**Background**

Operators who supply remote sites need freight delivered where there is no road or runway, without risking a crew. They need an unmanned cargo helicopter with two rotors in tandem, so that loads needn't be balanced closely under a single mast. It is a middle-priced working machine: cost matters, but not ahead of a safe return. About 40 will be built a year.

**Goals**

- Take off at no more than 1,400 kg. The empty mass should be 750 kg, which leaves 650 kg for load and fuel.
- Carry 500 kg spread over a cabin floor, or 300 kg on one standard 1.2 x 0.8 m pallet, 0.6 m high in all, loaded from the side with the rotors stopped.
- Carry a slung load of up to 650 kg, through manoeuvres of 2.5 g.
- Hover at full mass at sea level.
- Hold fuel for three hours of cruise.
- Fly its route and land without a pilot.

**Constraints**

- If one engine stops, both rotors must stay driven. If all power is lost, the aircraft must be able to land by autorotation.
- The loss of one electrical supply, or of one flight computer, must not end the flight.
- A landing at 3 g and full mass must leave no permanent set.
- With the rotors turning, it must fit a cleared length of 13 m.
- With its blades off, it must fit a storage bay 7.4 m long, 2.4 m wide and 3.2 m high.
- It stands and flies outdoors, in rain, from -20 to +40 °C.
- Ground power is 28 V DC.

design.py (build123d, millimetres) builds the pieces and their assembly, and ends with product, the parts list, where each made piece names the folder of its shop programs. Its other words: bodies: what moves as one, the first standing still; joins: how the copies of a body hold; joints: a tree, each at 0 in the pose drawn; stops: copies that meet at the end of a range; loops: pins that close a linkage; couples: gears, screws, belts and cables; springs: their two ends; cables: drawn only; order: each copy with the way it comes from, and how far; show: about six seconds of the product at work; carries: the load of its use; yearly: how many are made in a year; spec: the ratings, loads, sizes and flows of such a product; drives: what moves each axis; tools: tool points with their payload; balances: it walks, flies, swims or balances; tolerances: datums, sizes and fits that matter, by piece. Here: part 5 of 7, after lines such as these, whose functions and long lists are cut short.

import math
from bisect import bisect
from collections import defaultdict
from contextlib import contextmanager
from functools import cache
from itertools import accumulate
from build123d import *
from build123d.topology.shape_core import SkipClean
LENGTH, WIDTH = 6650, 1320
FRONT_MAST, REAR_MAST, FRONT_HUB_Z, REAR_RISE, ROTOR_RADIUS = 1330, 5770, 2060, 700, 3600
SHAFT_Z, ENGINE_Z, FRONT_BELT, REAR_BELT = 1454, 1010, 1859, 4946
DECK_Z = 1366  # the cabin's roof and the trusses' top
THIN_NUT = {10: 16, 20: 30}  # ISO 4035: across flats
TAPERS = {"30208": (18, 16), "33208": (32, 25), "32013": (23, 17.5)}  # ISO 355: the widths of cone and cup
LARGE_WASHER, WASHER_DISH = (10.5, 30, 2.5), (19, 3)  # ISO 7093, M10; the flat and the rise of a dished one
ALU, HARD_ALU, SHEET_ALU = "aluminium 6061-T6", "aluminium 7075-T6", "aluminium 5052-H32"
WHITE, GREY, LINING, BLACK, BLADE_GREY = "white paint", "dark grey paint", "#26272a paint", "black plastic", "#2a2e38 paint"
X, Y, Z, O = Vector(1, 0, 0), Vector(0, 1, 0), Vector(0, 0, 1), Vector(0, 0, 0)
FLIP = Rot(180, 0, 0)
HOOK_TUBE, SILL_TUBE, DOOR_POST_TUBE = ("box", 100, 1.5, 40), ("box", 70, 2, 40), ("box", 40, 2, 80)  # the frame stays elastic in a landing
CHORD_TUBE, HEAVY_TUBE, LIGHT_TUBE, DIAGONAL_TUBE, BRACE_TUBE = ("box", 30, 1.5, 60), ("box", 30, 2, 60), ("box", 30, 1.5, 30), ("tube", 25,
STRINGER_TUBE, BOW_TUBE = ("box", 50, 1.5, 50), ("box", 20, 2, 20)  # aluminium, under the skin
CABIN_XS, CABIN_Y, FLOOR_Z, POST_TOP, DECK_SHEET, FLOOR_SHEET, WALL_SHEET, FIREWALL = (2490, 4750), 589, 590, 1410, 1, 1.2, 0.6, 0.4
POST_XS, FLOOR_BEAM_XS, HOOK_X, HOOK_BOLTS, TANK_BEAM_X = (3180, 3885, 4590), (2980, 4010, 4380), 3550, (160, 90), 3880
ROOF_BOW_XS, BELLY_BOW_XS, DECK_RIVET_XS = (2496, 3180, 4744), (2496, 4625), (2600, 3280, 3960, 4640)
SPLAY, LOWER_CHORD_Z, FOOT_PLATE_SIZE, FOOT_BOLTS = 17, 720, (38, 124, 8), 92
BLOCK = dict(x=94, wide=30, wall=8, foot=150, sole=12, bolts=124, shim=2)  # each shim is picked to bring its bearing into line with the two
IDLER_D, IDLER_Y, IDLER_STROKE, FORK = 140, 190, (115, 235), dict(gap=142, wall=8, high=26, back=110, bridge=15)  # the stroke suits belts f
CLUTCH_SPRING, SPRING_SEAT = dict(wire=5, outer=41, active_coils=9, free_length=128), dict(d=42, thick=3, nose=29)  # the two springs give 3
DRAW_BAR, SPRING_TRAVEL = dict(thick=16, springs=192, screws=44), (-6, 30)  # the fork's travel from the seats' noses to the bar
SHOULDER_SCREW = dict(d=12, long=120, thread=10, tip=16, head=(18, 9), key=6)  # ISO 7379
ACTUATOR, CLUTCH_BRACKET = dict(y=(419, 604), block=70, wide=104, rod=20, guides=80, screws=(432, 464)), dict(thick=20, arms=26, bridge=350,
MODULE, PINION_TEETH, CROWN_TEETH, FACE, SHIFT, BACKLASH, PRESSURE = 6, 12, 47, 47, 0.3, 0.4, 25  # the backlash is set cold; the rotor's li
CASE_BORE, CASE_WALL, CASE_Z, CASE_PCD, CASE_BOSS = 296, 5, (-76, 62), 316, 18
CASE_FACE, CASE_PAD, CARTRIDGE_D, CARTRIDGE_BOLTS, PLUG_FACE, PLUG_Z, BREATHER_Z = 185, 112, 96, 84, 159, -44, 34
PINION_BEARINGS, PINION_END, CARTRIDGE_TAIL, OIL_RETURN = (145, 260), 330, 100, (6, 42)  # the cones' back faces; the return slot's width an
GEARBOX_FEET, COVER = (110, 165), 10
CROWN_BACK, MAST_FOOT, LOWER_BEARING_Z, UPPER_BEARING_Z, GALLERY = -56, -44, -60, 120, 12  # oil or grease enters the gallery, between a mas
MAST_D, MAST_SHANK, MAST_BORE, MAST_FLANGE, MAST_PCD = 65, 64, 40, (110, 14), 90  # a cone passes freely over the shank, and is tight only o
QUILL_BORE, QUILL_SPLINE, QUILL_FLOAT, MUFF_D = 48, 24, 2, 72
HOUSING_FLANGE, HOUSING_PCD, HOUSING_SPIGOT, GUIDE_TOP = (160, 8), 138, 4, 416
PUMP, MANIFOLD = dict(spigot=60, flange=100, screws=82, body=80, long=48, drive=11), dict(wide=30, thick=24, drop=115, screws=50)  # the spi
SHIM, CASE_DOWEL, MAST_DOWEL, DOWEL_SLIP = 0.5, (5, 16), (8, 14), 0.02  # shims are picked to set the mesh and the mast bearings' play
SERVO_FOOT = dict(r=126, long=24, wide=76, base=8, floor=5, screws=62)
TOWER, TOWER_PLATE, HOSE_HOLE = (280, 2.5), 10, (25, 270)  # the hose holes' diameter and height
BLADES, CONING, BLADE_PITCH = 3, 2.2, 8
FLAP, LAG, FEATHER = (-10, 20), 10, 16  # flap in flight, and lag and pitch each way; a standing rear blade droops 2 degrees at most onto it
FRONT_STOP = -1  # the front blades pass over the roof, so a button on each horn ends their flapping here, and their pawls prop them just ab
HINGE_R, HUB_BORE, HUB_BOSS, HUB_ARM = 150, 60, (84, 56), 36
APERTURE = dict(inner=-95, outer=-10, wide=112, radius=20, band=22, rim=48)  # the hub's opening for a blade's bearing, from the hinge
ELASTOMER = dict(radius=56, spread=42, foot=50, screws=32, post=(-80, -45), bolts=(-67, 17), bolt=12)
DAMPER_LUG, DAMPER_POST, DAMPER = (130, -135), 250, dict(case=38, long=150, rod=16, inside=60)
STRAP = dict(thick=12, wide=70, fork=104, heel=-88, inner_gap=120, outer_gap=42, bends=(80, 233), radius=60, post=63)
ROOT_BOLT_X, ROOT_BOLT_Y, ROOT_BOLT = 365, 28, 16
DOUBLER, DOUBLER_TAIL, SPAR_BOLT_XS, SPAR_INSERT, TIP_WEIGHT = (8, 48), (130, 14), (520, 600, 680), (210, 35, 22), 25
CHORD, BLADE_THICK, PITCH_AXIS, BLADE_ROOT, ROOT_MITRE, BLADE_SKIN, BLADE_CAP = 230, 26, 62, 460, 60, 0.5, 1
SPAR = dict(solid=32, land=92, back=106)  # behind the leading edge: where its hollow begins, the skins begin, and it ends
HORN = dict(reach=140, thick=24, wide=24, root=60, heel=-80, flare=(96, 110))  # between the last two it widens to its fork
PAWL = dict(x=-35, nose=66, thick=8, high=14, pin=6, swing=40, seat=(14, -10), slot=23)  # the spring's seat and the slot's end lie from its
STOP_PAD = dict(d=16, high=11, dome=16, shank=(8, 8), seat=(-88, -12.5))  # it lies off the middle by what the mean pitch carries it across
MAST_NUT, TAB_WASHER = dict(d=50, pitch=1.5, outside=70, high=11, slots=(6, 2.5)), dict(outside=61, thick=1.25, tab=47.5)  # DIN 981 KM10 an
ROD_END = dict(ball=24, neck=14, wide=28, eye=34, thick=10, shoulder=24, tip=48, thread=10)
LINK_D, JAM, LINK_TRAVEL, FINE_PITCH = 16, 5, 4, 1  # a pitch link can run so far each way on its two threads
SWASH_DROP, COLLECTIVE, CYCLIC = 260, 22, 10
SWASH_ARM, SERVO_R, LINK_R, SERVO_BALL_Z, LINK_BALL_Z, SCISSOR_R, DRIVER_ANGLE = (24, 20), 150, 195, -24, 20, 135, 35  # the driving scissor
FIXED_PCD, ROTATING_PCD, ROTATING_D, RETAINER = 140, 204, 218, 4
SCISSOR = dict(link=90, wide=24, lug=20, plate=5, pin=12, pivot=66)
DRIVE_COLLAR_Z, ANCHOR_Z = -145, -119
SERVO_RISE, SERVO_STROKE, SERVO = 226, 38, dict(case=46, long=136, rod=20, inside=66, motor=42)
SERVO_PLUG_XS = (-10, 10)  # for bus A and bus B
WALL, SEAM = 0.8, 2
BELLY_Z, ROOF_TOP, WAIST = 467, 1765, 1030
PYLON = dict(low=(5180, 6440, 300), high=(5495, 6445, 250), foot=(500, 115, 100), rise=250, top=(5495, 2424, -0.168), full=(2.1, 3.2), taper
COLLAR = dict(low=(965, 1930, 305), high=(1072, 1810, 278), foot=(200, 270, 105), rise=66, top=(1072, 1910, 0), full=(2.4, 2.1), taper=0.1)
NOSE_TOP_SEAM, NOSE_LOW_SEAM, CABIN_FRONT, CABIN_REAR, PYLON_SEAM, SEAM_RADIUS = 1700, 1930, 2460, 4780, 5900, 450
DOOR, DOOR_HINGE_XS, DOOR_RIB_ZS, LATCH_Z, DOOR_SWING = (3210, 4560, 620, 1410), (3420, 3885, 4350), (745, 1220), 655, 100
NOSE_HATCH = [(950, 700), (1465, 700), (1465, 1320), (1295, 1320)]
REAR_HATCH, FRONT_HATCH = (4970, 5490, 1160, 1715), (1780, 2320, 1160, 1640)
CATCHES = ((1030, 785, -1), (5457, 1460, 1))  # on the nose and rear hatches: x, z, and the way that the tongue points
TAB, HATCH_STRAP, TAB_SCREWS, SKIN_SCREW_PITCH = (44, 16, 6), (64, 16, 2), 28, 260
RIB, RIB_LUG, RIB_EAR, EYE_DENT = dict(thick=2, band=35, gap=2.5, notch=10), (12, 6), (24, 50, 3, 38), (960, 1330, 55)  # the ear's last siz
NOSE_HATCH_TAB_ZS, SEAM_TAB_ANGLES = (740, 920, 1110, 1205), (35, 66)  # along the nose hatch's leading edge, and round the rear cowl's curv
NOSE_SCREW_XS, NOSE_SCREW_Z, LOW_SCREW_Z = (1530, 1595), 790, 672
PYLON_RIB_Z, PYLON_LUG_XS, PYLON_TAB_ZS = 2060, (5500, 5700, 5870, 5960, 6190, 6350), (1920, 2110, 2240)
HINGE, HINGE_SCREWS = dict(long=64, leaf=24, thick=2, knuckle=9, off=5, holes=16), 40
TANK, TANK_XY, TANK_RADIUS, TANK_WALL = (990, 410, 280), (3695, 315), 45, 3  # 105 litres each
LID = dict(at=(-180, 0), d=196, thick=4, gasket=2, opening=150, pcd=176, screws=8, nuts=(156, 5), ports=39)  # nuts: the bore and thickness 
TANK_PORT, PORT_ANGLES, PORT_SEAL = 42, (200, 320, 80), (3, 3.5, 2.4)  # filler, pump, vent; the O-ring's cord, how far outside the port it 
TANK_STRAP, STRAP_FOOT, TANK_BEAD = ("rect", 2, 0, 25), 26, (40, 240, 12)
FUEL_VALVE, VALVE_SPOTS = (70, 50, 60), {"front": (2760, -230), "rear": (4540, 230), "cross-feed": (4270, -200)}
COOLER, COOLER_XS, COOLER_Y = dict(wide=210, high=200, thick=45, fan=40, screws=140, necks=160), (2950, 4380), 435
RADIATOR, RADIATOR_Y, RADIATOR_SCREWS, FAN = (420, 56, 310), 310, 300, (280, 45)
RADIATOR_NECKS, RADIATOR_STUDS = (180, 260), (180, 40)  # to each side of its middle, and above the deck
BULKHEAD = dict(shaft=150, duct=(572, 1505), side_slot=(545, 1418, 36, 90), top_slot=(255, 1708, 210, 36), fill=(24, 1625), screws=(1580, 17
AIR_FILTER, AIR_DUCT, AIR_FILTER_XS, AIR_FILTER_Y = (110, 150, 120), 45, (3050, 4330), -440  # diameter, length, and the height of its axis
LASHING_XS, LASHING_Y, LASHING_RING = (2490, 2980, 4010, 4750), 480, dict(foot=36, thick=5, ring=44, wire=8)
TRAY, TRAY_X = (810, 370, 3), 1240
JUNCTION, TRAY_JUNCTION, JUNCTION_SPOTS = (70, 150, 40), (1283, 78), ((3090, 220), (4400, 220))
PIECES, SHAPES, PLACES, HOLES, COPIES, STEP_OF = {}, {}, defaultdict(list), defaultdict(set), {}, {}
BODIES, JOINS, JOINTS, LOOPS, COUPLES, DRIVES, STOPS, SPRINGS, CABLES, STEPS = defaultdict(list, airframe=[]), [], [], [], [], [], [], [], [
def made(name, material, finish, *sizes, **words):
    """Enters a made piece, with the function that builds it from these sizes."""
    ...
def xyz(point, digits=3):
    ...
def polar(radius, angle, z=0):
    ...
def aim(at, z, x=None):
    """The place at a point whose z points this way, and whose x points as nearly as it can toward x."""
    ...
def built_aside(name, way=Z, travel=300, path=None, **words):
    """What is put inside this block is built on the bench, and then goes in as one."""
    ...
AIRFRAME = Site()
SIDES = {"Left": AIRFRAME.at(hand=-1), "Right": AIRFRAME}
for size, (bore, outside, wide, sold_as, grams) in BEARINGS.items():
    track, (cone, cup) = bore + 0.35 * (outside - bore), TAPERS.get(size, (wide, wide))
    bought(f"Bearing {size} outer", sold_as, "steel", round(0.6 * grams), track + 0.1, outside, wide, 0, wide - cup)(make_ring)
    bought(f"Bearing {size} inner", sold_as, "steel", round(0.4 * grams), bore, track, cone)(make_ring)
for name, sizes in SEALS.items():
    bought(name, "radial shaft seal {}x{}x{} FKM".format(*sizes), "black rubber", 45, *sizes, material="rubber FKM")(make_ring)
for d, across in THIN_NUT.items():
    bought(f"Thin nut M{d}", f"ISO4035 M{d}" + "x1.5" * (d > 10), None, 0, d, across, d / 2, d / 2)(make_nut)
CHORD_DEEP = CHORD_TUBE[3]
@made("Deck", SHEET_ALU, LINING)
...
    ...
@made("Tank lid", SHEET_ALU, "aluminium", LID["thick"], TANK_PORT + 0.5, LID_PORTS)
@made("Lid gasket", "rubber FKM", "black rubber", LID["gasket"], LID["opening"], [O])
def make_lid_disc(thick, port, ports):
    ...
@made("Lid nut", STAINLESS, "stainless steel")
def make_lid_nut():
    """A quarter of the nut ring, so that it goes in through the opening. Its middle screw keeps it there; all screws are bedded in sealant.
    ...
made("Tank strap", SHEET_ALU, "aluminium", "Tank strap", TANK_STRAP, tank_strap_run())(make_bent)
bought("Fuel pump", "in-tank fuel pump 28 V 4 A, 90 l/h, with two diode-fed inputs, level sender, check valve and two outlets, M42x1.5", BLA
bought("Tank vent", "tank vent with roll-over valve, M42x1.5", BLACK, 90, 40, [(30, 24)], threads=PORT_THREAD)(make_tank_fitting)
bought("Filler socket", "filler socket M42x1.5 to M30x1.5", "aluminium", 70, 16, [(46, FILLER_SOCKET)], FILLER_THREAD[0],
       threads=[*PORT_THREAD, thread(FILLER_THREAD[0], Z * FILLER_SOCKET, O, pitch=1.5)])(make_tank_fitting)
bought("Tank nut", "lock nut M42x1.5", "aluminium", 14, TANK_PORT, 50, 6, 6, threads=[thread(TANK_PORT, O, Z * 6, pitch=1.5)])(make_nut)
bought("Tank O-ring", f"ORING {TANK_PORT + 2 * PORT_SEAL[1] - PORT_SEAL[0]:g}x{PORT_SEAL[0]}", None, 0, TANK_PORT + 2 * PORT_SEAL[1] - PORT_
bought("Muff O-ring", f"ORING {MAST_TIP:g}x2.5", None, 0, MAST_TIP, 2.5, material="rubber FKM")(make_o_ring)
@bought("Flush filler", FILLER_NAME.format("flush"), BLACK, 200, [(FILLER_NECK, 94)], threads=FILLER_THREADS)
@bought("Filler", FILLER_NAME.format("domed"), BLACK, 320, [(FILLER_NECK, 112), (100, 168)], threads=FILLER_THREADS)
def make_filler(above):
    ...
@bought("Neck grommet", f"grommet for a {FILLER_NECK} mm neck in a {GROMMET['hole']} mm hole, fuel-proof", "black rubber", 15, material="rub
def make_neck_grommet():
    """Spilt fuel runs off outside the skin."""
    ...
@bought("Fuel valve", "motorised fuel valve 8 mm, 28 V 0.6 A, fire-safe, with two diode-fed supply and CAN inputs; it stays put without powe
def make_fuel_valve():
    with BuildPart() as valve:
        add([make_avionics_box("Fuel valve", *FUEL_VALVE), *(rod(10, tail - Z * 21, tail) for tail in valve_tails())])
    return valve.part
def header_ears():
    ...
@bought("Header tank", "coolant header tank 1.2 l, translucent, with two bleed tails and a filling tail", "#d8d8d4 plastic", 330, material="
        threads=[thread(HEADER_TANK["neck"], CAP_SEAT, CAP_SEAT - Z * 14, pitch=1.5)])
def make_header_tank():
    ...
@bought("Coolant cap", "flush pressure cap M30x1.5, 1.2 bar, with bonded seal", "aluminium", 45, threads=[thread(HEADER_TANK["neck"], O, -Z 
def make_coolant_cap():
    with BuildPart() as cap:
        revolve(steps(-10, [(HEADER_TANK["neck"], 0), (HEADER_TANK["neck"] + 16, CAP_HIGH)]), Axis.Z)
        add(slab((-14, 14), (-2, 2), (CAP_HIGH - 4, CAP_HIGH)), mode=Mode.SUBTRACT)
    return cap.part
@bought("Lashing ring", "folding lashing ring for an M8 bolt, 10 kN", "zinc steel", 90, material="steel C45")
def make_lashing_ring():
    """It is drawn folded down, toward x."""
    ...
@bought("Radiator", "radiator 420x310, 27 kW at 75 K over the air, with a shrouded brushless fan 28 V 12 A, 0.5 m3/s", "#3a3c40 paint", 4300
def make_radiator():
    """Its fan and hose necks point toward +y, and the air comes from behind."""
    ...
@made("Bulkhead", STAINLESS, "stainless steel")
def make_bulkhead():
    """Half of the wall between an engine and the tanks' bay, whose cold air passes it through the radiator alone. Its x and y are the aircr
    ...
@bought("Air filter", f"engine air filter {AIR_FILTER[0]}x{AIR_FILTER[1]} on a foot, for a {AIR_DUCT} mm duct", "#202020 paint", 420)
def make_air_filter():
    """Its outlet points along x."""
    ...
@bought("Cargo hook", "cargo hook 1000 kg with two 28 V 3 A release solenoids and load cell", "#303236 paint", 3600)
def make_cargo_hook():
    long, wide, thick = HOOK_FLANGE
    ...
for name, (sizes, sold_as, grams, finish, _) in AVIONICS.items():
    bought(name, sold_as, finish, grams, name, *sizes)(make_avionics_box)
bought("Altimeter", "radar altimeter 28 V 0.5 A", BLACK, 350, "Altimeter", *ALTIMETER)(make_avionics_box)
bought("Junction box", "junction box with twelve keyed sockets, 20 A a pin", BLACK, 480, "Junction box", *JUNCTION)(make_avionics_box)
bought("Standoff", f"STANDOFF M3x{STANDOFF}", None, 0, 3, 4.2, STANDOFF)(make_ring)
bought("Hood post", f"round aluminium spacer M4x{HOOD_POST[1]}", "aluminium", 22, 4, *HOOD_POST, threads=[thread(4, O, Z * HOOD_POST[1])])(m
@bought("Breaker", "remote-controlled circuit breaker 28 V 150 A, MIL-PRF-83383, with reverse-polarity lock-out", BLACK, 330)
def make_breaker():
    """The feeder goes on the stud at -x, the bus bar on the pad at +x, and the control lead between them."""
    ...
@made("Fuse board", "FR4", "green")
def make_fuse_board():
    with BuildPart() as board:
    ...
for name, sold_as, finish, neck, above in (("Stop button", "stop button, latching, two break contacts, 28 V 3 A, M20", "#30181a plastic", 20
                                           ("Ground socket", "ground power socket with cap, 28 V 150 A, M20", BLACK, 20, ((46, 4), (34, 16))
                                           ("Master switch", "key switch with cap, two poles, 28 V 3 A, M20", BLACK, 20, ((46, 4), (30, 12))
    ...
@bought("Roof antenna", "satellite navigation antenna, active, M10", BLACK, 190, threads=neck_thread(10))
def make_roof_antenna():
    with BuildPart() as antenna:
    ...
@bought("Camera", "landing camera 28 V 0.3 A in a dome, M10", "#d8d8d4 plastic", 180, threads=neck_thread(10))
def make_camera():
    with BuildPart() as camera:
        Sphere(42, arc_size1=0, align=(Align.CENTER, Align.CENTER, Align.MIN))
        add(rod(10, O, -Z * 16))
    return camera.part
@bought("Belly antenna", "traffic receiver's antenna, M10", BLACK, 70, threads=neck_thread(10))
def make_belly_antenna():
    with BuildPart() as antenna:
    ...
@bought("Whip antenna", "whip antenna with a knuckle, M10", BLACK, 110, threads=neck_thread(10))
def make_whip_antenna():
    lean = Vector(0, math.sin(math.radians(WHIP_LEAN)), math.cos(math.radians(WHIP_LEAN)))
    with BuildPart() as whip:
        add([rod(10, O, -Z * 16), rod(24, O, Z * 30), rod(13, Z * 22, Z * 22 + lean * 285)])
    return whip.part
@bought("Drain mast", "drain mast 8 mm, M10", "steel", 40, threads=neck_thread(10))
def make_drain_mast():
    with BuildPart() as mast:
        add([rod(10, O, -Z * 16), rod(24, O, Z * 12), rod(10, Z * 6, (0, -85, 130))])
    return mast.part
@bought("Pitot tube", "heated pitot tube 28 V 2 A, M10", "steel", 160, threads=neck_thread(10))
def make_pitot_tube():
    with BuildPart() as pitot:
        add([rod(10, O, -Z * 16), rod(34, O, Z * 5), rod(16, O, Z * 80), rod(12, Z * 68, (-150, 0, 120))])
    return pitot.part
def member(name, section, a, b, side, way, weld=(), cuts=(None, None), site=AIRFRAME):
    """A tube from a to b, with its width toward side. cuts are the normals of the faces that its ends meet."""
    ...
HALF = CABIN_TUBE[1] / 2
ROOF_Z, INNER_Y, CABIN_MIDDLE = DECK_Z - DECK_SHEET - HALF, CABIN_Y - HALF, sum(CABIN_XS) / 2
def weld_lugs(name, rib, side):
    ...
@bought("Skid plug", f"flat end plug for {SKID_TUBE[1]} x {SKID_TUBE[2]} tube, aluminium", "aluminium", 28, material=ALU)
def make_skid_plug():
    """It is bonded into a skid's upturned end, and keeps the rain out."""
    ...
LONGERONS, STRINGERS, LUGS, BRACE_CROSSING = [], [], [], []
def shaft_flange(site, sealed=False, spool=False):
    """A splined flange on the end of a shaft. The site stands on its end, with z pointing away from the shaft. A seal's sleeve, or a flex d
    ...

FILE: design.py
def build_clutch(name, x, beams):
    """The actuator draws the idler outward through two springs, inside the belt's slack side, until its load switch opens, and so engages the engine. It is drawn engaged, with a belt that is run in.
    At rest each strand then has 2 kN. Under power the springs follow the belt's stretch and keep over 1.2 kN in the slack one, against 5 kN in the tight one."""
    site = AIRFRAME.at(Pos(x, 0, (SHAFT_Z + ENGINE_Z) / 2))
    bar, fork, roller, half = site.on(f"{name} clutch"), site.on(f"{name} fork"), site.on(f"{name} idler"), FORK["gap"] / 2
    site.put("Clutch bracket", Pos(0, 0, ACTUATOR_TOP), -Z, 60)
    for y in CLUTCH_BRACKET["screws"]:
        for along, beam in zip((-BLOCK["x"], BLOCK["x"]), beams):
            site.sleeve(8, beam, (along, y, BRACKET_TOP + CHORD_DEEP), Z, CHORD_DEEP)
            site.screw(8, 85, (along, y, BRACKET_TOP + CHORD_DEEP))
    with built_aside(f"{name} clutch", path=[Z * (ACTUATOR_TOP - IDLER_D / 2 - 2), Y * 600]):
        pair = [site.put("Clutch actuator"), bar.put("Clutch rod", Pos(0, BAR_BACK, 0), same_step=True)]
        draw_bar = bar.put("Draw bar", aim(Y * BAR_BACK, -Y, X), -Y)
        for along in YOKE_XS:
            bar.screw(8, 25, (along, BAR_BACK - DRAW_BAR["thick"], 0), -Y, (), pair[1], DRAW_BAR["thick"], button=True)
        yoke = fork.put("Idler fork", Pos(0, IDLER_Y, 0), -Y)
        for along in SPRING_XS:
            foot, head, thick = Vector(along, BAR_BACK, 0), Vector(along, FORK_BACK + SHOULDER_SCREW["long"], 0), Y * SPRING_SEAT["thick"]
            seats = [bar.put("Spring seat", aim(foot, Y), Y)]
            spring = bar.put("Clutch spring", aim(foot + thick, Y), Y)
            seats.append(fork.put("Spring seat", aim(head, -Y), Y))
            fork.put("Shoulder screw", aim(head, Y), Y, 140)
            SPRINGS.append({"copy": spring, "from": [bar.body, xyz(site.point(foot + thick))], "to": [fork.body, xyz(site.point(head - thick))]})
        fork.put("Idler axle", aim((-half, IDLER_Y, 0), X), -Y)
        roller.put("Idler roller", aim(Y * IDLER_Y, X), same_step=True)
        for way in (-X, X):
            fork.screw(8, 25, Y * IDLER_Y + way * (half + FORK["wall"]), way)
    for spot in ACTUATOR_SPOTS:
        site.screw(8, 25, (*spot, ACTUATOR_TOP - 8), -Z)
    belt = site.put("Belt", aim(O, X, Y), step={"in_place": "wound"})  # it is endless, and is slipped over the pulleys and the idler before the bearing blocks and the idler's axle are bolted
    site.joint(bar.body, "slide", bar.body, Y * IDLER_Y, Y, range=[y - IDLER_Y for y in IDLER_STROKE])
    bar.joint(fork.body, "slide", fork.body, Y * BAR_BACK, Y, range=list(SPRING_TRAVEL), after={bar.body: -SPRING_TRAVEL[1]}, holds_by="load")
    STOPS.extend({"joint": fork.body, "at": at, "between": both} for at, both in zip(SPRING_TRAVEL, (seats[::-1], [yoke, draw_bar])))
    fork.joint(roller.body, "hinge", roller.body, Y * IDLER_Y, X)
    DRIVES.append({"joint": bar.body, "by": pair, "rated": 2000, "peak": 2500, "speed": 8, "brake": True})
    return belt


# ================================================================ Putting the gearboxes together
def mast_bearing(site, rotor, shaft, travel):
    """A taper roller bearing is pressed up to a shaft's shoulder on the bench, while the shaft can still stand on the anvil. Gives its cup."""
    return site.bearing("32013", Pos(0, 0, UPPER_BEARING_Z), site.body, rotor, Z, travel, inner=shaft)[0]


def mast_housing(site, cup, piece, port, travel):
    """It is warmed, and drops over the bearing's cup onto its shim on the cover."""
    site.put("Housing shim", Pos(0, 0, COVER_TOP), travel=travel)
    with built_aside(f"housing {len(PLACES['Mast seal']) + 1}", site.way(Z), travel):
        housing = site.put(piece, press=cup)
        site.put("Mast seal", Pos(0, 0, SEAL_Z), -Z, press=housing)
        site.put(port, aim((HOUSING_D / 2, 0, SEAL_Z - GALLERY / 2), X), X, 25)
    return housing


def build_tower(box, top, wheel, mast):
    """The quill and the tower on the rear gearbox, and on them the mast in its own two bearings. Gives the mast and its upper housing."""
    for piece, z in (("Muff", STUB_TOP - SPLINE_END), ("Quill", STUB_TOP + 1), ("Muff", STUB_TOP + 1 + QUILL_LENGTH - SPLINE_END)):
        wheel.put(piece, Pos(0, 0, z), travel=50)
    wheel.put("Muff O-ring", Pos(0, 0, STUB_TOP + 1 + QUILL_LENGTH + SPLINE_END + QUILL_FLOAT), travel=20)
    with built_aside("tower", Z, 650):
        tube = box.put("Tower", Pos(0, 0, COVER_TOP + TOWER_PLATE))
        box.put("Tower plate", Pos(0, 0, COVER_TOP), -Z, weld=tube)
        rib = AIRFRAME.put("Pylon rib", Pos(REAR_MAST, 0, PYLON_RIB_Z), travel=200, weld=tube)
        for side in SIDES.values():
            weld_lugs("Pylon rib", rib, side)
        top.put("Tower plate", Pos(0, 0, CASE_Z[1] - TOWER_PLATE), weld=tube)
    for a in CASE_ANGLES:
        box.screw(8, 35, polar(CASE_PCD / 2, a, COVER_TOP + TOWER_PLATE), then=[box.way(polar(150, a, 60))])
    with built_aside("rear mast", Z, 200):
        shaft, under = mast.put("Rear mast"), top.at(Pos(0, 0, MIRROR_Z) * FLIP)
        lower, upper = mast_bearing(under, mast.body, shaft, 120), mast_bearing(top, mast.body, shaft, 590)
        top.put("Tower cover", Pos(0, 0, CASE_Z[1]), -Z, 200)
        mast_housing(under, lower, "Short housing", "Grease vent", 170)
        housing = mast_housing(top, upper, "Mast housing", "Grease nipple", 640)
        for spot in HOUSING_SPOTS:
            top.screw(8, 40, spot + Z * (COVER_TOP + HOUSING_FLANGE[1]), grip=COVER + 2 * HOUSING_FLANGE[1], nut=True)
    for a in CASE_ANGLES:
        top.screw(8, 35, polar(CASE_PCD / 2, a, COVER_TOP), grip=COVER + TOWER_PLATE, nut=True)
    return shaft, housing


def build_gearbox(name, box, phase, rise, roll, beams):
    """Builds a gearbox with its mast on the bench, and bolts it to its beams. Gives the sites at the hub, still and turning, and the copies that the rotor head sits on.
    Oil stands at the sight glass. The crown wheel drives a pump, which sends it through a filter, a cooler in the roof bay and a manifold to jets at the mesh, the pinion's bearings and the upper bearing.
    The joint faces, the plugs and the pinion's spline are sealed with jointing compound."""
    rotor, top = f"{name} rotor", box.at(Pos(0, 0, rise))
    wheel, mast = (site.at(Rot(0, 0, phase * 360 / CROWN_TEETH), rotor) for site in (box, top))
    pinion = box.at(aim(O, -X, Z * roll), "sync shaft")
    with built_aside(f"{name} gearbox", Z, 400):
        case = box.put("Gearbox case")
        for z, out in zip(CASE_Z, (-Z, Z)):
            for spot in CASE_DOWEL_SPOTS:
                box.dowel(*CASE_DOWEL, spot + Z * z, out, case)
        base = box.put("Gearbox base", way=-Z, travel=50)
        for a in CASE_ANGLES:
            box.screw(8, 25, polar(CASE_PCD / 2, a, SOLE), -Z)
        _, race = box.bearing("30208", Pos(0, 0, LOWER_BEARING_Z) * FLIP, box.body, rotor, Z, 160, outer=base)
        with built_aside(f"{name} crown wheel", Z, 170):
            crown = wheel.put("Crown wheel", press=race)
            for spot in MAST_DOWEL_SPOTS:
                wheel.dowel(*MAST_DOWEL, spot + Z * MAST_FOOT, Z, crown)
            shaft = wheel.put("Stub shaft" if rise else "Mast")
            for a in MAST_ANGLES:
                wheel.screw(10, 25, polar(MAST_PCD / 2, a, MAST_FOOT + MAST_FLANGE[1]), then=[wheel.way(polar(250, a, 150))])
            cup = mast_bearing(box, rotor, shaft, 590)
        with built_aside(f"{name} pinion", box.way(X), 120):
            cartridge = box.put("Cartridge", aim(O, X, -Z))
            _, race = box.bearing("33208", aim(X * PINION_BEARINGS[0], X), box.body, pinion.body, -X, outer=cartridge)
            gear = pinion.put("Pinion", travel=175, press=race)
            pinion.put("Pinion spacer", Pos(0, 0, TAPERS["30208"][0] - PINION_BEARINGS[1]), -Z, 150)
            box.bearing("30208", aim(X * PINION_BEARINGS[1], -X), box.body, pinion.body, X, 90, outer=cartridge, inner=gear)
            box.put("Cartridge shim", aim(X * CASE_FACE, X, Z), -X, 100)
            box.put("Pinion seal", aim(X * PINION_SEAL_X, X), X, 60, press=cartridge)
            shaft_flange(pinion.at(Pos(0, 0, -PINION_END) * FLIP), sealed=True, spool=not rise)
        for y, z in CARTRIDGE_SPOTS:
            box.screw(8, 25, (CASE_FACE + 10, y, z), X, alone=True)
        box.put("Case lid" if rise else "Gearbox cover", Pos(0, 0, CASE_Z[1]), travel=650)
        housing = mast_housing(box, cup, "Short housing" if rise else "Mast housing", "Oil jet", 640)
        for spot in HOUSING_SPOTS:
            box.screw(8, 20, spot + Z * (COVER_TOP + HOUSING_FLANGE[1]))
        for piece, at, out in (("Speed pickup", Vector(0, PLUG_FACE, PLUG_Z), Y), ("Sight glass", Vector(0, -PLUG_FACE, PLUG_Z), -Y), ("Breather", Vector(0, -PLUG_FACE, BREATHER_Z), -Y),
                               ("Drain plug", OIL_PLUG_SPOT + Z * SOLE, -Z), ("Suction union", SUCTION_SPOT + Z * SOLE, -Z), ("Oil jet", JET_SPOT + Z * COVER_TOP, Z),
                               ("Oil jet", Vector(CARTRIDGE_JET_X, 0, CARTRIDGE_TAIL / 2), Z)):
            box.put(piece, aim(at, out), out, 25)
        box.put("Oil pump", Pos(0, 0, SOLE), -Z, 40)
        wheel.put("Oil pump shaft", Pos(0, 0, SOLE), same_step=True)
        for spot in PUMP_SPOTS:
            box.screw(6, 20, (*spot, SOLE - 8), -Z)
        if rise:
            shaft, housing = build_tower(box, top, wheel, mast)
        else:
            for a in CASE_ANGLES:
                box.screw(8, 25, polar(CASE_PCD / 2, a, COVER_TOP))
        mast.put("Mast plug", Pos(0, 0, MAST_TOP), travel=20, press=shaft)
        for a in ARM_ANGLES:
            top.put("Servo foot", aim(polar(SERVO_FOOT["r"], a + 60, COVER_TOP), polar(1, a + 60), polar(1, a + 150)))
        for spot in foot_screws():
            top.screw(6, 16, spot + Z * (COVER_TOP + SERVO_FOOT["base"]))
    for beam, x in zip(beams, (-GEARBOX_FEET[0], GEARBOX_FEET[0])):
        for y in (-GEARBOX_FEET[1], GEARBOX_FEET[1]):
            box.sleeve(10, beam, (x, y, SOLE), Z, CHORD_DEEP)
            box.screw(10, 85, (x, y, CASE_Z[0]), grip=CASE_Z[0] - SOLE + CHORD_DEEP, nut=True)
    manifold = box.at(aim((-GEARBOX_FEET[0] - CHORD_TUBE[1] / 2, 0, SOLE - CHORD_DEEP / 2), -X, -Y))
    block = manifold.put("Oil manifold", travel=40)
    for x in (-MANIFOLD["screws"] / 2, MANIFOLD["screws"] / 2):
        manifold.tube_screw(6, 16, (x, 0, 3), Z, block, beams[0], 3)
    GEARBOXES.append((box, manifold))
    box.joint(rotor, "hinge", rotor)
    return (name, top.at(Pos(0, 0, HUB_Z)), mast.at(Pos(0, 0, HUB_Z), hand=-1 if rise else 1), housing, shaft), (crown, gear)


# ================================================================ Putting the rotor heads together
def rod_end(body, ball_body, centre, pin, toward, piece="Rod end", nut=None):
    """A rod end at a point of the aircraft: its shank points toward the link, and its ball lies along the pin."""
    if nut:
        AIRFRAME.on(body).put(nut, aim(centre + toward * (LINK_START - JAM), toward), -toward, 10)
    AIRFRAME.on(body).put(piece, aim(centre, pin - toward * pin.dot(toward), toward), -toward, 30)
    AIRFRAME.on(ball_body).put(f"{piece} ball", aim(centre, pin), same_step=True)


def ball_link(name, foot, head, path, kind="Pitch link", stroke=None):
    """A pitch link, damper or servo between two pins; each is given as (site, the ball's centre, the way its bolt's head faces)."""
    (a, pin_a), (b, pin_b) = ((site.point(at), site.way(out)) for site, at, out in (foot, head))
    along, link, outer = (b - a).normalized(), AIRFRAME.on(name), f"{name} rod" if stroke else name
    with built_aside(name, path=path):
        pair = [link.put(f"{kind} case" if stroke else kind, aim(a + along * (ROD_END["shoulder"] if stroke else LINK_START), along, pin_a.cross(along)))]
        if stroke:
            pair.append(link.on(outer).put(f"{kind} rod", aim(b - along * ROD_END["shoulder"], -along), same_step=True))
        rod_end(name, foot[0].body, a, pin_a, along, nut=not stroke and "Thin nut M10")
        rod_end(outer, head[0].body, b, pin_b, -along, *(() if stroke else ("Fine rod end", "Fine thin nut")))
    AIRFRAME.on(foot[0].body).joint(name, "ball", name, a, along, range={"tilt": [-28, 28], "lean": [-28, 28], "turn": [-8, 8]})
    if stroke:
        link.joint(f"{name} stroke", "slide", outer, a, along, range=[-stroke, stroke])
    LOOPS.append({"between": [outer, head[0].body], "at": xyz(b), "type": "ball"})
    return pair


def pin_clevis(site, centre, out):
    """A rod end's ball is clamped between two cheeks, on the plain shank of a bolt with a lock nut."""
    site.shear_bolt(ROD_END["thread"], CLEVIS_WIDE, centre + out * CLEVIS_WIDE / 2, out)


def scissor(name, base, pivot_z, ring, ball_z):
    """Keeps a swashplate ring from turning on its base. Both sites stand at the swashplate's centre, with x toward the scissor."""
    pivot, ball, link = Vector(SCISSOR["pivot"], 0, pivot_z), Vector(SCISSOR_R, 0, ball_z), SCISSOR["link"]
    across = (ball - pivot).normalized().cross(Y) * math.copysign(1, pivot_z)
    knee = (pivot + ball) / 2 + across * math.sqrt(link ** 2 - (ball - pivot).length ** 2 / 4)
    fork, arm, half = base.on(f"{name} fork"), base.on(f"{name} arm"), SCISSOR["lug"] / 2 + 0.1
    with built_aside(f"{name} arm", base.way(X), 60):
        arm.put("Scissor arm", aim(knee, Y, ball - knee))
        rod_end(arm.body, ring.body, base.point(ball), base.way(X), base.way(knee - ball).normalized())
    ring.put("Safety washer", aim(ball + X * BALL_HALF, X), X, 10)
    ring.screw(ROD_END["thread"], 45, ball + X * (BALL_HALF + LARGE_WASHER[2]), X, then=[ring.way(X) * 2 * WASHER_DISH[1]])
    for pin in (pivot, knee):
        fork.put("Scissor sleeve", aim(pin - Y * half, Y), Y, 25)
    for side in (Y, -Y):
        fork.put("Scissor plate", aim(pivot + side * half, side, knee - pivot), side, 20)
    for pin in (pivot, knee):
        fork.screw(8, 40, pin + Y * (half + SCISSOR["plate"]), Y, grip=2 * (half + SCISSOR["plate"]), nut=True)
    base.joint(f"{name} hinge", "hinge", fork.body, pivot, Y, range=[-30, 30])
    fork.joint(f"{name} knee", "hinge", arm.body, knee, Y, range=[-36, 36])
    LOOPS.append({"between": [arm.body, ring.body], "at": xyz(base.point(ball)), "type": "ball"})

def collar(site, piece, z, shaft, travel):
    bore = SHAPES[piece][1][0]
    site.put(piece, Pos(0, 0, z), Z, travel, clamp=shaft)
    site.screw(6, 35, (-(bore / 2 + 14), 14, z), Y, grip=28, nut=True)


def build_rotor(name, gearbox, hub, housing, mast):
    """gearbox stands still, hub turns with the mast; both stand at the hub's middle."""
    still, swash = gearbox.at(Pos(0, 0, -SWASH_DROP)), hub.at(Pos(0, 0, -SWASH_DROP) * Rot(0, 0, LINK_ANGLE + DRIVER_ANGLE))
    slider, fixed, rotating = still.on(f"{name} slider"), still.on(f"{name} fixed ring"), swash.on(f"{name} rotating ring")
    collar(still, "Anchor collar", ANCHOR_Z, housing, 460)
    with built_aside(f"{name} swashplate", Z, 380):
        with built_aside(f"{name} rotating ring"):
            outer = rotating.put("Rotating ring" if hub.hand > 0 else "Rear rotating ring")
            _, race = rotating.bearing("61830", Pos(0, 0, SWASH_LOW), rotating.body, fixed.body, -Z, outer=outer)
            rotating.put("Outer retainer", Pos(0, 0, SWASH_LOW - RETAINER), -Z)
            for a in RETAINER_ANGLES:
                rotating.screw(5, 14, polar(ROTATING_PCD / 2, a, SWASH_LOW - RETAINER), -Z, button=True)
        inner = fixed.put("Fixed ring", way=-Z, press=race)
        fixed.put("Swash bearing ring", press=inner)
        slider.put("Swash bearing ball", same_step=True)
        fixed.put("Inner retainer", Pos(0, 0, SWASH_TOP))
        for a in RETAINER_ANGLES:
            fixed.screw(5, 14, polar(FIXED_PCD / 2, a, SWASH_TOP + RETAINER), button=True)
    still.joint(f"{name} collective", "slide", slider.body, range=[-COLLECTIVE, COLLECTIVE])
    slider.joint(f"{name} cyclic", "ball", fixed.body, range={"tilt": [-CYCLIC, CYCLIC], "lean": [-CYCLIC, CYCLIC], "turn": [-2, 2]})
    fixed.joint(f"{name} swash bearing", "hinge", rotating.body)
    scissor(f"{name} anchor", still, ANCHOR_Z, fixed, SERVO_BALL_Z)
    for k, a in enumerate(ARM_ANGLES, 1):
        foot, head = (site.at(Rot(0, 0, a + 60)) for site in (still, fixed))
        ends = (foot, Vector(SERVO_FOOT["r"], 0, SERVO_BALL_Z - SERVO_RISE), Y), (head, Vector(SERVO_R, 0, SERVO_BALL_Z), Y)
        pair = ball_link(f"{name} servo {k}", *ends, [foot.way(X) * 80], "Servo", SERVO_STROKE)
        for end in ends:
            pin_clevis(*end)
        DRIVES.append({"joint": f"{name} servo {k} stroke", "by": pair, "rated": 3000, "peak": 4500, "speed": 80, "brake": True})
        SERVO_PLUGS[name].append([COPIES[pair[0]][1].from_local_coords((x, SERVO["case"] + 1, 14)) for x in SERVO_PLUG_XS])

    collar(swash, "Drive collar", SWASH_DROP + DRIVE_COLLAR_Z, mast, 240)
    scissor(f"{name} driver", swash, SWASH_DROP + DRIVE_COLLAR_Z, rotating, LINK_BALL_Z)
    hub.put("Front droop ring" if hub.hand > 0 else "Droop ring", Pos(0, 0, -HUB_BOSS[1] / 2) * FLIP, travel=170)
    with built_aside(f"{name} hub", Z, 120):
        hub.put(f"{name.title()} hub")
        for k, a in enumerate(ARM_ANGLES, 1):
            seat = hub.at(Rot(0, 0, a) * Pos(HINGE_R, 0, 0))
            bearing = seat.put("Blade bearing", step={"path": [xyz(seat.way(X) * -9), xyz(Z * 100)]})
            hub.on(f"{name} blade {k}").put("Blade bearing post", Rot(0, 0, a) * GRIP, same_step=True)
            for spot in RIM_SCREWS:
                seat.screw(8, 60, spot, X, (), bearing, APERTURE["rim"])
    hub.put("Coning cap", Pos(0, 0, HUB_BOSS[1] / 2), travel=40)
    hub.put("Tab washer", Pos(0, 0, NUT_Z - TAB_WASHER["thick"]), travel=25)
    hub.put("Mast nut", Pos(0, 0, NUT_Z), travel=25)
    for k, a in enumerate(ARM_ANGLES, 1):
        build_grip(f"{name} blade {k}", hub.at(Rot(0, 0, a)), rotating.at(Rot(0, 0, a - DRIVER_ANGLE)))


def build_horn(grip):
    """The pitch horn with its droop pawl."""
    pivot, pawl = Vector(PAWL["x"], 0, HORN_Z), grip.on(f"{grip.body} pawl")
    seat = pivot + Vector(PAWL["seat"][0], 0, PAWL["seat"][1])
    with built_aside(f"{grip.body} horn", path=[grip.way(-Z) * 3, grip.way(X + Y) * 80]):
        horn = grip.put("Pitch horn" if grip.hand > 0 else "Rear pitch horn", Pos(0, 0, HORN_Z), flips=True)
        lever = pawl.put("Droop pawl", aim(pivot, -Y, X), -Z, 40, flips=True)
        grip.put("Pawl screw", aim(PAWL_PIN[0] + Z * pivot.Z, -Y), -Y, 52)
        spring = grip.put("Pawl spring", Pos(seat), travel=30)
        if grip.hand > 0:
            grip.put("Stop pad", aim((*STOP_PAD["seat"], HORN_Z), -X), -X, 12, press=horn)
    grip.joint(pawl.body, "hinge", pawl.body, pivot, -Y * grip.hand, range=[0, PAWL["swing"]], holds_by="load")
    SPRINGS.append({"copy": spring, "from": [pawl.body, xyz(grip.point(seat))], "to": [grip.body, xyz(grip.point(seat.X, 0, -STRAP_FACE))]})
    return horn, lever


def build_grip(name, arm, ring):
    grip, outer, thick = arm.at(GRIP, name), STRAP["outer_gap"] / 2, STRAP["thick"]
    with built_aside(f"{name} straps", grip.way(X), 220):
        grip.put("Strap post", Pos(STRAP["post"], 0, 0))
        for side in (Z, -Z):
            strap = grip.put("Strap", aim(O, side, X), side, 30)
            grip.screw(8, 25, X * STRAP["post"] + side * STRAP_FACE, side)
    horn, pawl = build_horn(grip)
    STOPS.extend({"joint": f"{name} pawl", "at": at, "between": [pawl, other]} for at, other in ((0, strap), (PAWL["swing"], horn)))
    for spot in GRIP_BOLTS:
        grip.shear_bolt(ELASTOMER["bolt"], 2 * STRAP_FACE + HORN["thick"], (*spot, STRAP_FACE))
    ball_link(f"{name} damper", (arm, DAMPER_FOOT, -Z), (grip, X * DAMPER_POST, Z), [grip.way(-Y) * 80], "Damper", 22)
    for z in (BALL_HALF, -BALL_HALF - LARGE_WASHER[2]):
        arm.put("Large washer", Pos(DAMPER_FOOT + Z * z), -Y, 40)
    arm.shear_bolt(ROD_END["thread"], HUB_ARM + 2 * (BALL_HALF + LARGE_WASHER[2]), (*DAMPER_LUG, HUB_ARM / 2))
    for z in (-outer, BALL_HALF):
        grip.put("Post spacer", Pos(DAMPER_POST, 0, z), Y, 60)
    grip.screw(ROD_END["thread"], 80, (DAMPER_POST, 0, outer + thick), grip=2 * (outer + thick), nut=True)
    ends = (ring, Vector(LINK_R, 0, LINK_BALL_Z), Y), (grip, HORN_BALL, X)
    ball_link(f"{name} link", *ends, [ring.way(Y).cross(grip.way(X)).normalized() * arm.hand * 34, ring.way(X) * 80])
    for end in ends:
        pin_clevis(*end)
    flap = [round(a - CONING, 1) for a in (FRONT_STOP if arm.hand > 0 else FLAP[0], FLAP[1])]
    arm.joint(name, "ball", name, X * HINGE_R, Plane(GRIP).x_dir, range={"tilt": flap, "lean": [-LAG, LAG], "turn": [-FEATHER, FEATHER]}, after={f"{name} pawl": PAWL["swing"]})
    GRIPS.append(grip)


def build_blade(grip):
    half, outer = BLADE_THICK / 2, STRAP["outer_gap"] / 2 + STRAP["thick"]
    with built_aside(grip.body, grip.way(X), 120):
        blade = grip.put("Blade spar", flips=True)
        grip.put("Spar insert", Pos(SPAR_BOLT_XS[1], 0, 0), -X, 320, glue=blade)
        core = grip.put("Blade core", way=-Y, travel=20, flips=True, glue=blade)
        for side in (1, -1):
            edge = Pos(0, PITCH_AXIS - SPAR["land"], side * (half - BLADE_SKIN / 2)) * Rot(side * math.degrees(TAIL_SLOPE), 0, 0)
            grip.put("Blade skin", edge, Z * side, 20, flips=True, glue=[blade, core])
        grip.put("Root rib", aim(X * BLADE_ROOT, -polar(1, ROOT_MITRE), polar(1, ROOT_MITRE + 90)), -polar(1, ROOT_MITRE), 20, glue=blade)
        grip.put("Tip weight", Pos(BLADE_TIP - TIP_WEIGHT / 2, 0, 0), X, 40, glue=blade)
        grip.put("Tip cap", aim(X * BLADE_TIP, X, Y), X, 20, glue=blade)
        for side in (Z, -Z):
            grip.put("Doubler", aim(side * half, side, X), side, 20, glue=blade)
        for x in SPAR_BOLT_XS:
            grip.shear_bolt(10, 2 * (half + DOUBLER[0]), (x, 0, half + DOUBLER[0]))
    for y in (ROOT_BOLT_Y, -ROOT_BOLT_Y):
        grip.put("Root spacer", Pos(ROOT_BOLT_X, y, -half), Y * math.copysign(2, y) - X * 3.5, 70)
        grip.shear_bolt(ROOT_BOLT, 2 * outer, (ROOT_BOLT_X, y, outer))


GEARBOXES, GRIPS, SERVO_PLUGS = [], [], defaultdict(list)


# ================================================================ Putting the skin on
def nose_hatch_edge(z):
    (toe, low), *_, (head, high) = NOSE_HATCH
    return toe + (head - toe) * (z - low) / (high - low)


def panel_at(point):
    """The cowl that covers a point."""
    x, z, inside = point.X, point.Z, lambda x0, x1, z0, z1: x0 < point.X < x1 and z0 < point.Z < z1
    _, (heel, low), (_, high), _ = NOSE_HATCH
    behind_seam = math.hypot(max(x - PYLON_SEAM + SEAM_RADIUS, 0), max(WAIST + SEAM_RADIUS - z, 0)) > SEAM_RADIUS
    name = ("door" if point.Y > 0 and inside(*DOOR) else "front hatch" if point.Y > 0 and inside(*FRONT_HATCH) else "rear hatch" if inside(*REAR_HATCH) else
            "nose hatch" if inside(nose_hatch_edge(z), heel, low, high) else "nose" if x < (NOSE_TOP_SEAM if z > WAIST else NOSE_LOW_SEAM) else
            ("tail" if behind_seam else "rear cowl") if x > CABIN_REAR else "belly" if z < WAIST else "front cowl" if x < CABIN_FRONT else "roof")
    return f"{'Right' if point.Y > 0 else 'Left'} {name}-1"


def seat_screw(site, into, x=0, strap=0):
    """A screw through the skin, into a tube or else into a tab or lug."""
    if into:
        site.tube_screw(4, 10, O, Z, panel_at(site.point(O)), into, WALL)
    else:
        site.screw(4, 8 + strap, (x, 0, strap), Z, panel_at(site.point(x, 0, 0)), grip=WALL + strap, button=True)


def fitting(site, piece, d=10, radius=math.inf):
    """A bought fitting with a threaded neck through the skin, and a nut behind."""
    site.hole(panel_at(site.point(O)), Z * 3, -Z, d + 0.5, 7)
    copy = site.put(piece, travel=45)
    site.put(f"Thin nut M{d}", Pos(0, 0, -WALL - (THIN_NUT[d] / 2) ** 2 / (2 * radius)) * FLIP, -Z, 35)
    return copy


def tab_seats():
    """Each tab's site, and the thickness of the strap over it."""
    flank = lambda x, z: cabin_seat(x, z)[0]
    seats = [(flank(x, z), 0) for x, zs in ((NOSE_TOP_SEAM, (1110, 1215)), (NOSE_LOW_SEAM, (790, 900)), (CABIN_FRONT, (1110, 1230)), (CABIN_REAR, (830, 935, 1130, 1235))) for z in zs]
    seats += [(cabin_seat(x, y=130)[0], 0) for x in (CABIN_FRONT, CABIN_REAR)] + [(pylon_seat(PYLON_SEAM, z), 0) for z in PYLON_TAB_ZS]
    seats += [(strake_seat(x, z), 0) for x, z in ((NOSE_TOP_SEAM, 1440), (NOSE_TOP_SEAM, 1600), (PYLON_SEAM, 1500), (PYLON_SEAM, 1600), (REAR_HATCH[1], 1270),
                                                  *((nose_hatch_edge(z), z) for z in NOSE_HATCH_TAB_ZS))]
    # Across level and curved seams the tabs stand upright, or point toward the curve's centre
    level = [(x, z) for z, xs in ((WAIST, (5045, 5250)), (NOSE_HATCH[2][1], (1345,)), (REAR_HATCH[2], (5180,))) for x in xs]
    seats += [(strake_seat(x, z, 0) * Rot(0, 0, 90), 0) for x, z in level]
    seats += [(strake_seat(PYLON_SEAM - SEAM_RADIUS + spot.X, WAIST + SEAM_RADIUS - spot.Y) * Rot(0, 0, a), 0) for a in SEAM_TAB_ANGLES for spot in [polar(SEAM_RADIUS, a)]]
    seats += [(strake_seat(x, z), HATCH_STRAP[2]) for x, z in ((NOSE_HATCH[1][0], 915), (NOSE_HATCH[1][0], 1125), (REAR_HATCH[0], 1270), (REAR_HATCH[0], 1485))]
    sites = [(side.at(seat), over) for side in SIDES.values() for seat, over in seats]
    sites += [(AIRFRAME.at(strake_seat(x, z)), over) for x, z, over in ((FRONT_HATCH[0], 1350, 0), (FRONT_HATCH[1], 1280, HATCH_STRAP[2]), (FRONT_HATCH[1], 1490, HATCH_STRAP[2]))]
    ridge = [ridge_seat(mid_station(x), end) for x, end in ((480, -1), (720, -1), (450, 0), (1300, 0), (1560, 0), (5040, 0), (6100, 0), (6380, 0))]
    return sites + [(AIRFRAME.at(seat), 0) for seat in (*ridge, ridge_seat(2330, -1), lid_seat(1630, COLLAR), lid_seat(1745, COLLAR), lid_seat(6100, PYLON), lid_seat(6330, PYLON))]


def nut_plate_seats():
    """Where a screw goes into a nut plate of its own: behind the nose hatch, and low on each side of the belly's end seams."""
    half = TAB_SCREWS / 2
    seats = [strake_seat(mid_station(x), NOSE_SCREW_Z) for x in NOSE_SCREW_XS] + [strake_seat(x, LOW_SCREW_Z) for x in (NOSE_LOW_SEAM - half, CABIN_REAR + half)]
    seats += [cabin_seat(x, LOW_SCREW_Z)[0] for x in (NOSE_LOW_SEAM + half, CABIN_REAR - half)]
    return [side.at(seat) for side in SIDES.values() for seat in seats]


def frame_screws(frame):
    """Each screw that holds the skin to a stringer, bow or rib: its site, and the tube that it goes into."""
    screws = []
    for side, start, end, stringer in STRINGERS:
        count = round((end - start - 70) / SKIN_SCREW_PITCH)
        for x in (start + 25 + k * (end - start - 60) / max(count, 1) for k in range(max(count, 1) + 1)):
            x += 30 * any(abs(x - seam) < 12 for seam in (NOSE_TOP_SEAM, NOSE_LOW_SEAM, CABIN_FRONT, CABIN_REAR))
            screws += [(AIRFRAME.at(hand=side).at(cabin_seat(round(x), WAIST + rise)[0]), stringer) for rise in (-13, 13)]
    for side in SIDES.values():
        for name, xs, zs, top in (("Roof bow", ROOF_BOW_XS, (1200, 1355, 1500, 1690), True), ("Belly bow", BELLY_BOW_XS, (830, 560), False)):
            screws += [(side.at(seat[0]), frame[name, x]) for x in xs for seat in (*(cabin_seat(x, z) for z in zs), cabin_seat(x, y=25, top=top))]
        screws += [(side.at(cabin_seat(POST_XS[0], z)[0]), frame["Side bow", side.hand]) for z in (937, 810, 683)]
    return screws + [(seat, None) for seat in LUGS]


def build_catch(name, seat, way):
    """A latch on a hatch, whose tongue lies behind the cowl ahead of it (-1) or behind it (1)."""
    site = AIRFRAME.at(aim(seat.point(O), seat.way(Z), seat.way(X * way).cross(seat.way(Z))))
    lock = [fitting(site, "Latch body", 20, 800), site.on(name).put("Latch cam", way=-Z, travel=30)]
    site.joint(name, "hinge", name, range=[0, 90], holds_by=lock)


def build_skin(frame, fittings):
    """Each panel takes its fittings, tabs and hatch on the bench. fittings lists (site, piece, thread, the skin's radius)."""
    screws, tabs, plates, open_ends = frame_screws(frame), tab_seats(), nut_plate_seats(), []

    def put_panel(side, name):
        lining = {"inside": LINING} if name in ("Belly", "Roof", "Nose", "Tail") else {}
        made(f"{side} {name.lower()}", SHEET_ALU, WHITE, side, name, **lining)(make_cabin_panel if name in ("Belly", "Roof") else make_cowl)
        return AIRFRAME.put(f"{side} {name.lower()}", way=SIDES[side].way(Y))

    for name, hatch in (("Belly", ""), ("Roof", ""), ("Front cowl", "Front hatch"), ("Nose", "Nose hatch"), ("Rear cowl", "Rear hatch"), ("Tail", "")):
        for side, site in SIDES.items():
            with built_aside(f"{side} {name.lower()}", site.way(Y), 800):
                panels = [put_panel(side, name)]
                if name == "Nose":
                    AIRFRAME.put(f"{side} warning", way=site.way(Y), travel=30, glue=panels[0])
                for seat in (f for f in fittings if panel_at(f[0].point(O)) in panels):
                    fitting(*seat)
                for seat in (seat for seat in plates if panel_at(seat.point(O)) in panels):
                    seat.put("Rib lug", Pos(0, 0, -WALL - RIB_LUG[1]), -Z, 15)
                    seat_screw(seat, None)
                for seat, strap in tabs[:]:
                    ends = {x: panel_at(seat.point(x, 0, 0)) for x in (-TAB_SCREWS / 2, TAB_SCREWS / 2)}
                    if panels[0] in ends.values():
                        tabs.remove((seat, strap))
                        seat.put("Seam tab", Pos(0, 0, -WALL - TAB[2]), -Z, 15)
                        if f"{side} {hatch.lower()}-1" in set(ends.values()) - set(panels):
                            panels.append(put_panel(side, hatch))
                        if strap:
                            seat.put("Hatch strap", travel=15)
                        for x, panel in ends.items():
                            if panel in panels:
                                seat_screw(seat, None, x, strap)
                            else:
                                open_ends.append((seat, None, x))
                for x, z, way in CATCHES:
                    if panel_at(site.point(x, WIDTH / 2, z)) in panels:
                        build_catch(f"{side} {hatch} catch".lower(), site.at(strake_seat(x, z, 20)), way)
            for seat, into in screws:
                if panel_at(seat.point(O)) in panels:
                    seat_screw(seat, into)
    for end in open_ends:
        seat_screw(*end)


def hinge_site(x):
    return AIRFRAME.at(cabin_seat(x, DOOR[3] + SEAM / 2)[0])


def build_door_header(frame):
    ends = [hinge_site(x).point(0, -HINGE["holes"], -WALL - BOW_TUBE[1] / 2) for x in (ROOF_BOW_XS[1] + BOW_TUBE[1] / 2, ROOF_BOW_XS[2] - BOW_TUBE[1] / 2)]
    return member("Door header", BOW_TUBE, *ends, hinge_site(0).way(Z), Y, [frame["Roof bow", x] for x in ROOF_BOW_XS[1:]])


def build_door(header):
    """The door's tongue goes down into its keeper, and its top then swings in."""
    door, middle, y = AIRFRAME.on("door"), (DOOR[0] + DOOR[1]) / 2, WIDTH / 2 - WALL - BOW_TUBE[1] / 2
    made("Right door", SHEET_ALU, WHITE, "Right", "Door", inside=LINING)(make_cabin_panel)
    seat, radius = cabin_seat(middle, LATCH_Z)
    latch, hinges, spots = door.at(seat), [hinge_site(x) for x in DOOR_HINGE_XS], (-HINGE_SCREWS / 2, HINGE_SCREWS / 2)
    with built_aside("door", path=[Z * 25, Y * 400], turn={"at": xyz(cabin_seat(middle, DOOR[2])[0].position), "axis": [1, 0, 0], "angle": -12}):
        ends, half, down = (DOOR[0] + 30, DOOR[1] - 30), BOW_TUBE[1] / 2, hinges[0].way(Y)
        ribs = [member("Door rib", BOW_TUBE, *((x, y, z) for x in ends), Z, -Y, site=door) for z in DOOR_RIB_ZS]
        rail = member("Door rail", BOW_TUBE, *(hinge_site(x).point(0, HINGE["holes"], -WALL - half) for x in ends), down, -Y, site=door)
        for x in DOOR_HINGE_XS[::2]:
            member("Door stile", BOW_TUBE, (x, y, DOOR_RIB_ZS[0] + half), (x, y, DOOR_RIB_ZS[1] - half), Y, -Y, ribs, site=door)
            member("Door knee", BOW_TUBE, (x, y, DOOR_RIB_ZS[1] + half), hinge_site(x).point(0, HINGE["holes"] + half, -WALL - half), Y, X, [ribs[1], rail], (Z, down), door)
        panel = door.put("Right door", way=Y)
        for z, rib in zip(DOOR_RIB_ZS, ribs):
            for x in (ends[0] + 45, ends[1] - 45):
                door.rivet((x, WIDTH / 2, z), Y, panel, WALL, rib)
        lock = [fitting(latch, "Door latch body", 20, radius), latch.on("latch").put("Door latch cam", way=-Z, travel=30)]
        for hinge in hinges:
            pair = [hinge.put("Hinge base", travel=20), hinge.on("door").put("Hinge leaf", same_step=True)]
            for x in spots:
                hinge.on("door").tube_screw(4, 12, (x, HINGE["holes"], HINGE["thick"]), Z, panel, rail, HINGE["thick"] + WALL)
    for hinge in hinges:
        for x in spots:
            hinge.tube_screw(4, 12, (x, -HINGE["holes"], HINGE["thick"]), Z, "Right roof-1", header, HINGE["thick"] + WALL)
    hinges[1].joint("door", "hinge", "door", Z * HINGE["off"], X, range=[0, DOOR_SWING], after={"latch": 90}, holds_by=pair)
    STOPS.append({"joint": "door", "at": DOOR_SWING, "between": pair[::-1]})
    latch.joint("latch", "hinge", "latch", range=[0, 90], holds_by=lock)


# ================================================================ Putting the equipment in
LID_Z, STRAP_REACH = DECK_Z + TANK[2] + LID["gasket"] + LID["thick"], TANK[1] / 2 + TANK_STRAP[1] / 2 + 5 + STRAP_FOOT
STRAP_SCREW_YS = [TANK_XY[1] + way * (STRAP_REACH - 10) for way in (-1, 1)]


def lid_site(side):
    return AIRFRAME.at(Pos(TANK_XY[0] + LID["at"][0], side * TANK_XY[1], LID_Z), hand=side)


def lid_port(side, k):
    return lid_site(side).point(LID_PORTS[k])


def build_tanks(frame):
    """Nothing passes through a tank under its fuel: the fittings are nutted to its lid, and the lid is screwed through a gasket into a nut ring."""
    grip, nut = LID["thick"] + LID["gasket"] + TANK_WALL, LID["nuts"][1]
    for side, site in SIDES.items():
        lid = AIRFRAME.at(Pos(lid_site(site.hand).point(O)))
        with built_aside(f"{side} tank", Z, 500):
            site.put("Fuel tank", Pos(*TANK_XY, DECK_Z + TANK[2] / 2))
            for k, spot in enumerate(LID_KEEPERS):
                lid.put("Lid nut", Pos(0, 0, -grip - nut) * Rot(0, 0, 90 * k), step={"path": [xyz(Z * -10), xyz(spot.normalized() * -68), xyz(Z * 50)]})
                lid.screw(5, 8, spot + Z * (TANK_WALL - grip), button=True)
            lid.put("Lid gasket", Pos(0, 0, TANK_WALL - grip))
            with built_aside(f"{side} tank lid", Z, 300):
                lid.put("Tank lid", Pos(0, 0, -LID["thick"]) if site.hand > 0 else FLIP)
                for piece, spot in zip(("Filler socket", "Fuel pump", "Tank vent"), map(site.way, LID_PORTS)):
                    lid.put("Tank O-ring", Pos(spot + Z * PORT_SEAL[2] / 2), travel=20)
                    lid.put(piece, Pos(spot), travel=290)
                    lid.put("Tank nut", Pos(spot - Z * LID["thick"]) * FLIP, -Z, 290)
            for spot in LID_SCREWS:
                lid.screw(5, 16, spot)
        for x in (HANGER_X, TANK_BEAM_X):
            strap = AIRFRAME.put("Tank strap", aim((x, site.hand * TANK_XY[1] - STRAP_REACH, DECK_Z + TANK_STRAP[1] / 2), X, Y), travel=350)
            for y in STRAP_SCREW_YS:
                site.tube_screw(6, 16, (x, y, DECK_Z + TANK_STRAP[1]), Z, [strap, frame["Deck",]], frame["roof", x], TANK_STRAP[1] + DECK_SHEET)


def deck_screw(frame, site, d, at, into):
    """It goes up through the deck, from inside the cabin."""
    site.screw(d, 2 * d, at - Z * DECK_SHEET, -Z, frame["Deck",], into, DECK_SHEET, button=True, then=[Z * -200, X * (POST_XS[1] - site.point(at).X), Y * 2000])


def build_cooling(frame):
    """A bulkhead with two radiators closes each end of the roof bay. Their fans draw cold air in by the four windows, and drive it over the engine and out through the belly.
    The gearboxes' oil coolers stand in this cold air, at the right windows. Each pair of radiators bleeds into a header tank on top of it, which is filled through the roof."""
    for bow, out, filter_x, cooler_x in zip(ROOF_BOW_XS[::2], (-X, X), AIR_FILTER_XS, COOLER_XS):
        face, radiators = X * bow - out * (BOW_TUBE[1] / 2 + FIREWALL), []
        for side in SIDES.values():
            wall = side.put("Bulkhead", aim(face + out * FIREWALL / 2, X * side.hand, Y), step={"path": [xyz(out * -100), xyz(Z * 30), xyz(side.way(Y) * 45), xyz(Z * 500)]})
            for seat in (Plane(cabin_seat(bow, z)[0]) for z in BULKHEAD["screws"]):
                side.tube_screw(4, 10, seat.origin - seat.z_dir * (WALL + BOW_TUBE[1] / 2) - X * bow + face, -out, wall, frame["Roof bow", bow], FIREWALL)
            site = AIRFRAME.at(aim(side.point(face - out * RADIATOR[1] / 2 + Vector(0, RADIATOR_Y, DECK_Z)), Z, out.cross(Z)))
            radiator = site.put("Radiator", step={"path": [xyz(out * -80), xyz(Z * 450)]})
            RADIATORS.append(site)
            radiators.append(radiator)
            for way in (-1, 1):
                deck_screw(frame, site, 6, X * way * RADIATOR_SCREWS / 2, radiator)
                site.screw(5, 10, (way * RADIATOR_STUDS[0], RADIATOR[1] / 2 + FIREWALL, RADIATOR_STUDS[1]), Y, wall, radiator, FIREWALL, button=True, then=[out * 50, Z * 500])
        site = AIRFRAME.at(aim(face + Z * (DECK_Z + RADIATOR[2]), Z, -out))
        tank = site.put("Header tank", step={"path": [xyz(Z * 2), xyz(out * -20), xyz(Z * 200)]})
        for ear, radiator in zip(sorted(header_ears(), key=lambda ear: site.way(ear).Y), radiators):
            site.screw(5, 10, ear, Z, tank, radiator, ear.Z, button=True)
        HEADER_TANKS.append(site)
        site = AIRFRAME.at(Pos(cooler_x, COOLER_Y, DECK_Z))
        cooler = site.put("Oil cooler", travel=450)
        for way in (-1, 1):
            deck_screw(frame, site, 6, X * way * COOLER["screws"] / 2, cooler)
        site = AIRFRAME.at(aim((filter_x, AIR_FILTER_Y, DECK_Z), Z, out))
        air_filter = site.put("Air filter", travel=450)
        for way in (-1, 1):
            deck_screw(frame, site, 5, X * way * 28, air_filter)


def build_cabin_equipment(frame):
    for side in SIDES.values():
        for spot in JUNCTION_SPOTS:
            site = side.at(Pos(*spot, DECK_Z))
            box = site.put("Junction box", travel=450)
            for across in (-45, 45):
                deck_screw(frame, site, 5, Y * across, box)
    for spot in VALVE_SPOTS.values():
        site = AIRFRAME.at(Pos(*spot, DECK_Z))
        valve = site.put("Fuel valve", travel=450)
        for along in (-24, 24):
            deck_screw(frame, site, 5, X * along, valve)
    # Four rings a side, bolted through the floor beams, take the cargo's straps or net
    for side in SIDES.values():
        for x in LASHING_XS:
            top, grip = Vector(x, LASHING_Y, FLOOR_Z + HALF), LASHING_RING["thick"] + FLOOR_SHEET + 2 * HALF
            side.sleeve(8, frame["floor", x], top, Z, 2 * HALF)
            side.put("Lashing ring", aim(top + Z * FLOOR_SHEET, Z, X * (CABIN_MIDDLE - x)), step={"path": [xyz(Z * 100), xyz(X * (POST_XS[1] - x)), xyz(Y * 2000)]})
            side.screw(8, 60, top + Z * (grip - 2 * HALF), Z, frame["Floor",], grip=grip, nut=True, then=[Z * 30, X * (POST_XS[1] - x), Y * 2000])
    under = FLOOR_Z + HALF - HOOK_TUBE[1]
    hook = AIRFRAME.put("Cargo hook", Pos(HOOK_X, 0, under), -Z)
    for x in (HOOK_X - HOOK_BOLTS[0] / 2, HOOK_X + HOOK_BOLTS[0] / 2):
        for y in (-HOOK_BOLTS[1] / 2, HOOK_BOLTS[1] / 2):
            AIRFRAME.sleeve(10, frame["floor", x], (x, y, under + HOOK_TUBE[1]), Z, HOOK_TUBE[1])
            AIRFRAME.screw(10, HOOK_TUBE[1] + 20, (x, y, under + HOOK_TUBE[1] + FLOOR_SHEET), Z, frame["Floor",], hook, HOOK_TUBE[1] + FLOOR_SHEET)


TRAY_Z = LOWER_CHORD_Z + CHORD_DEEP / 2 + TRAY[2]
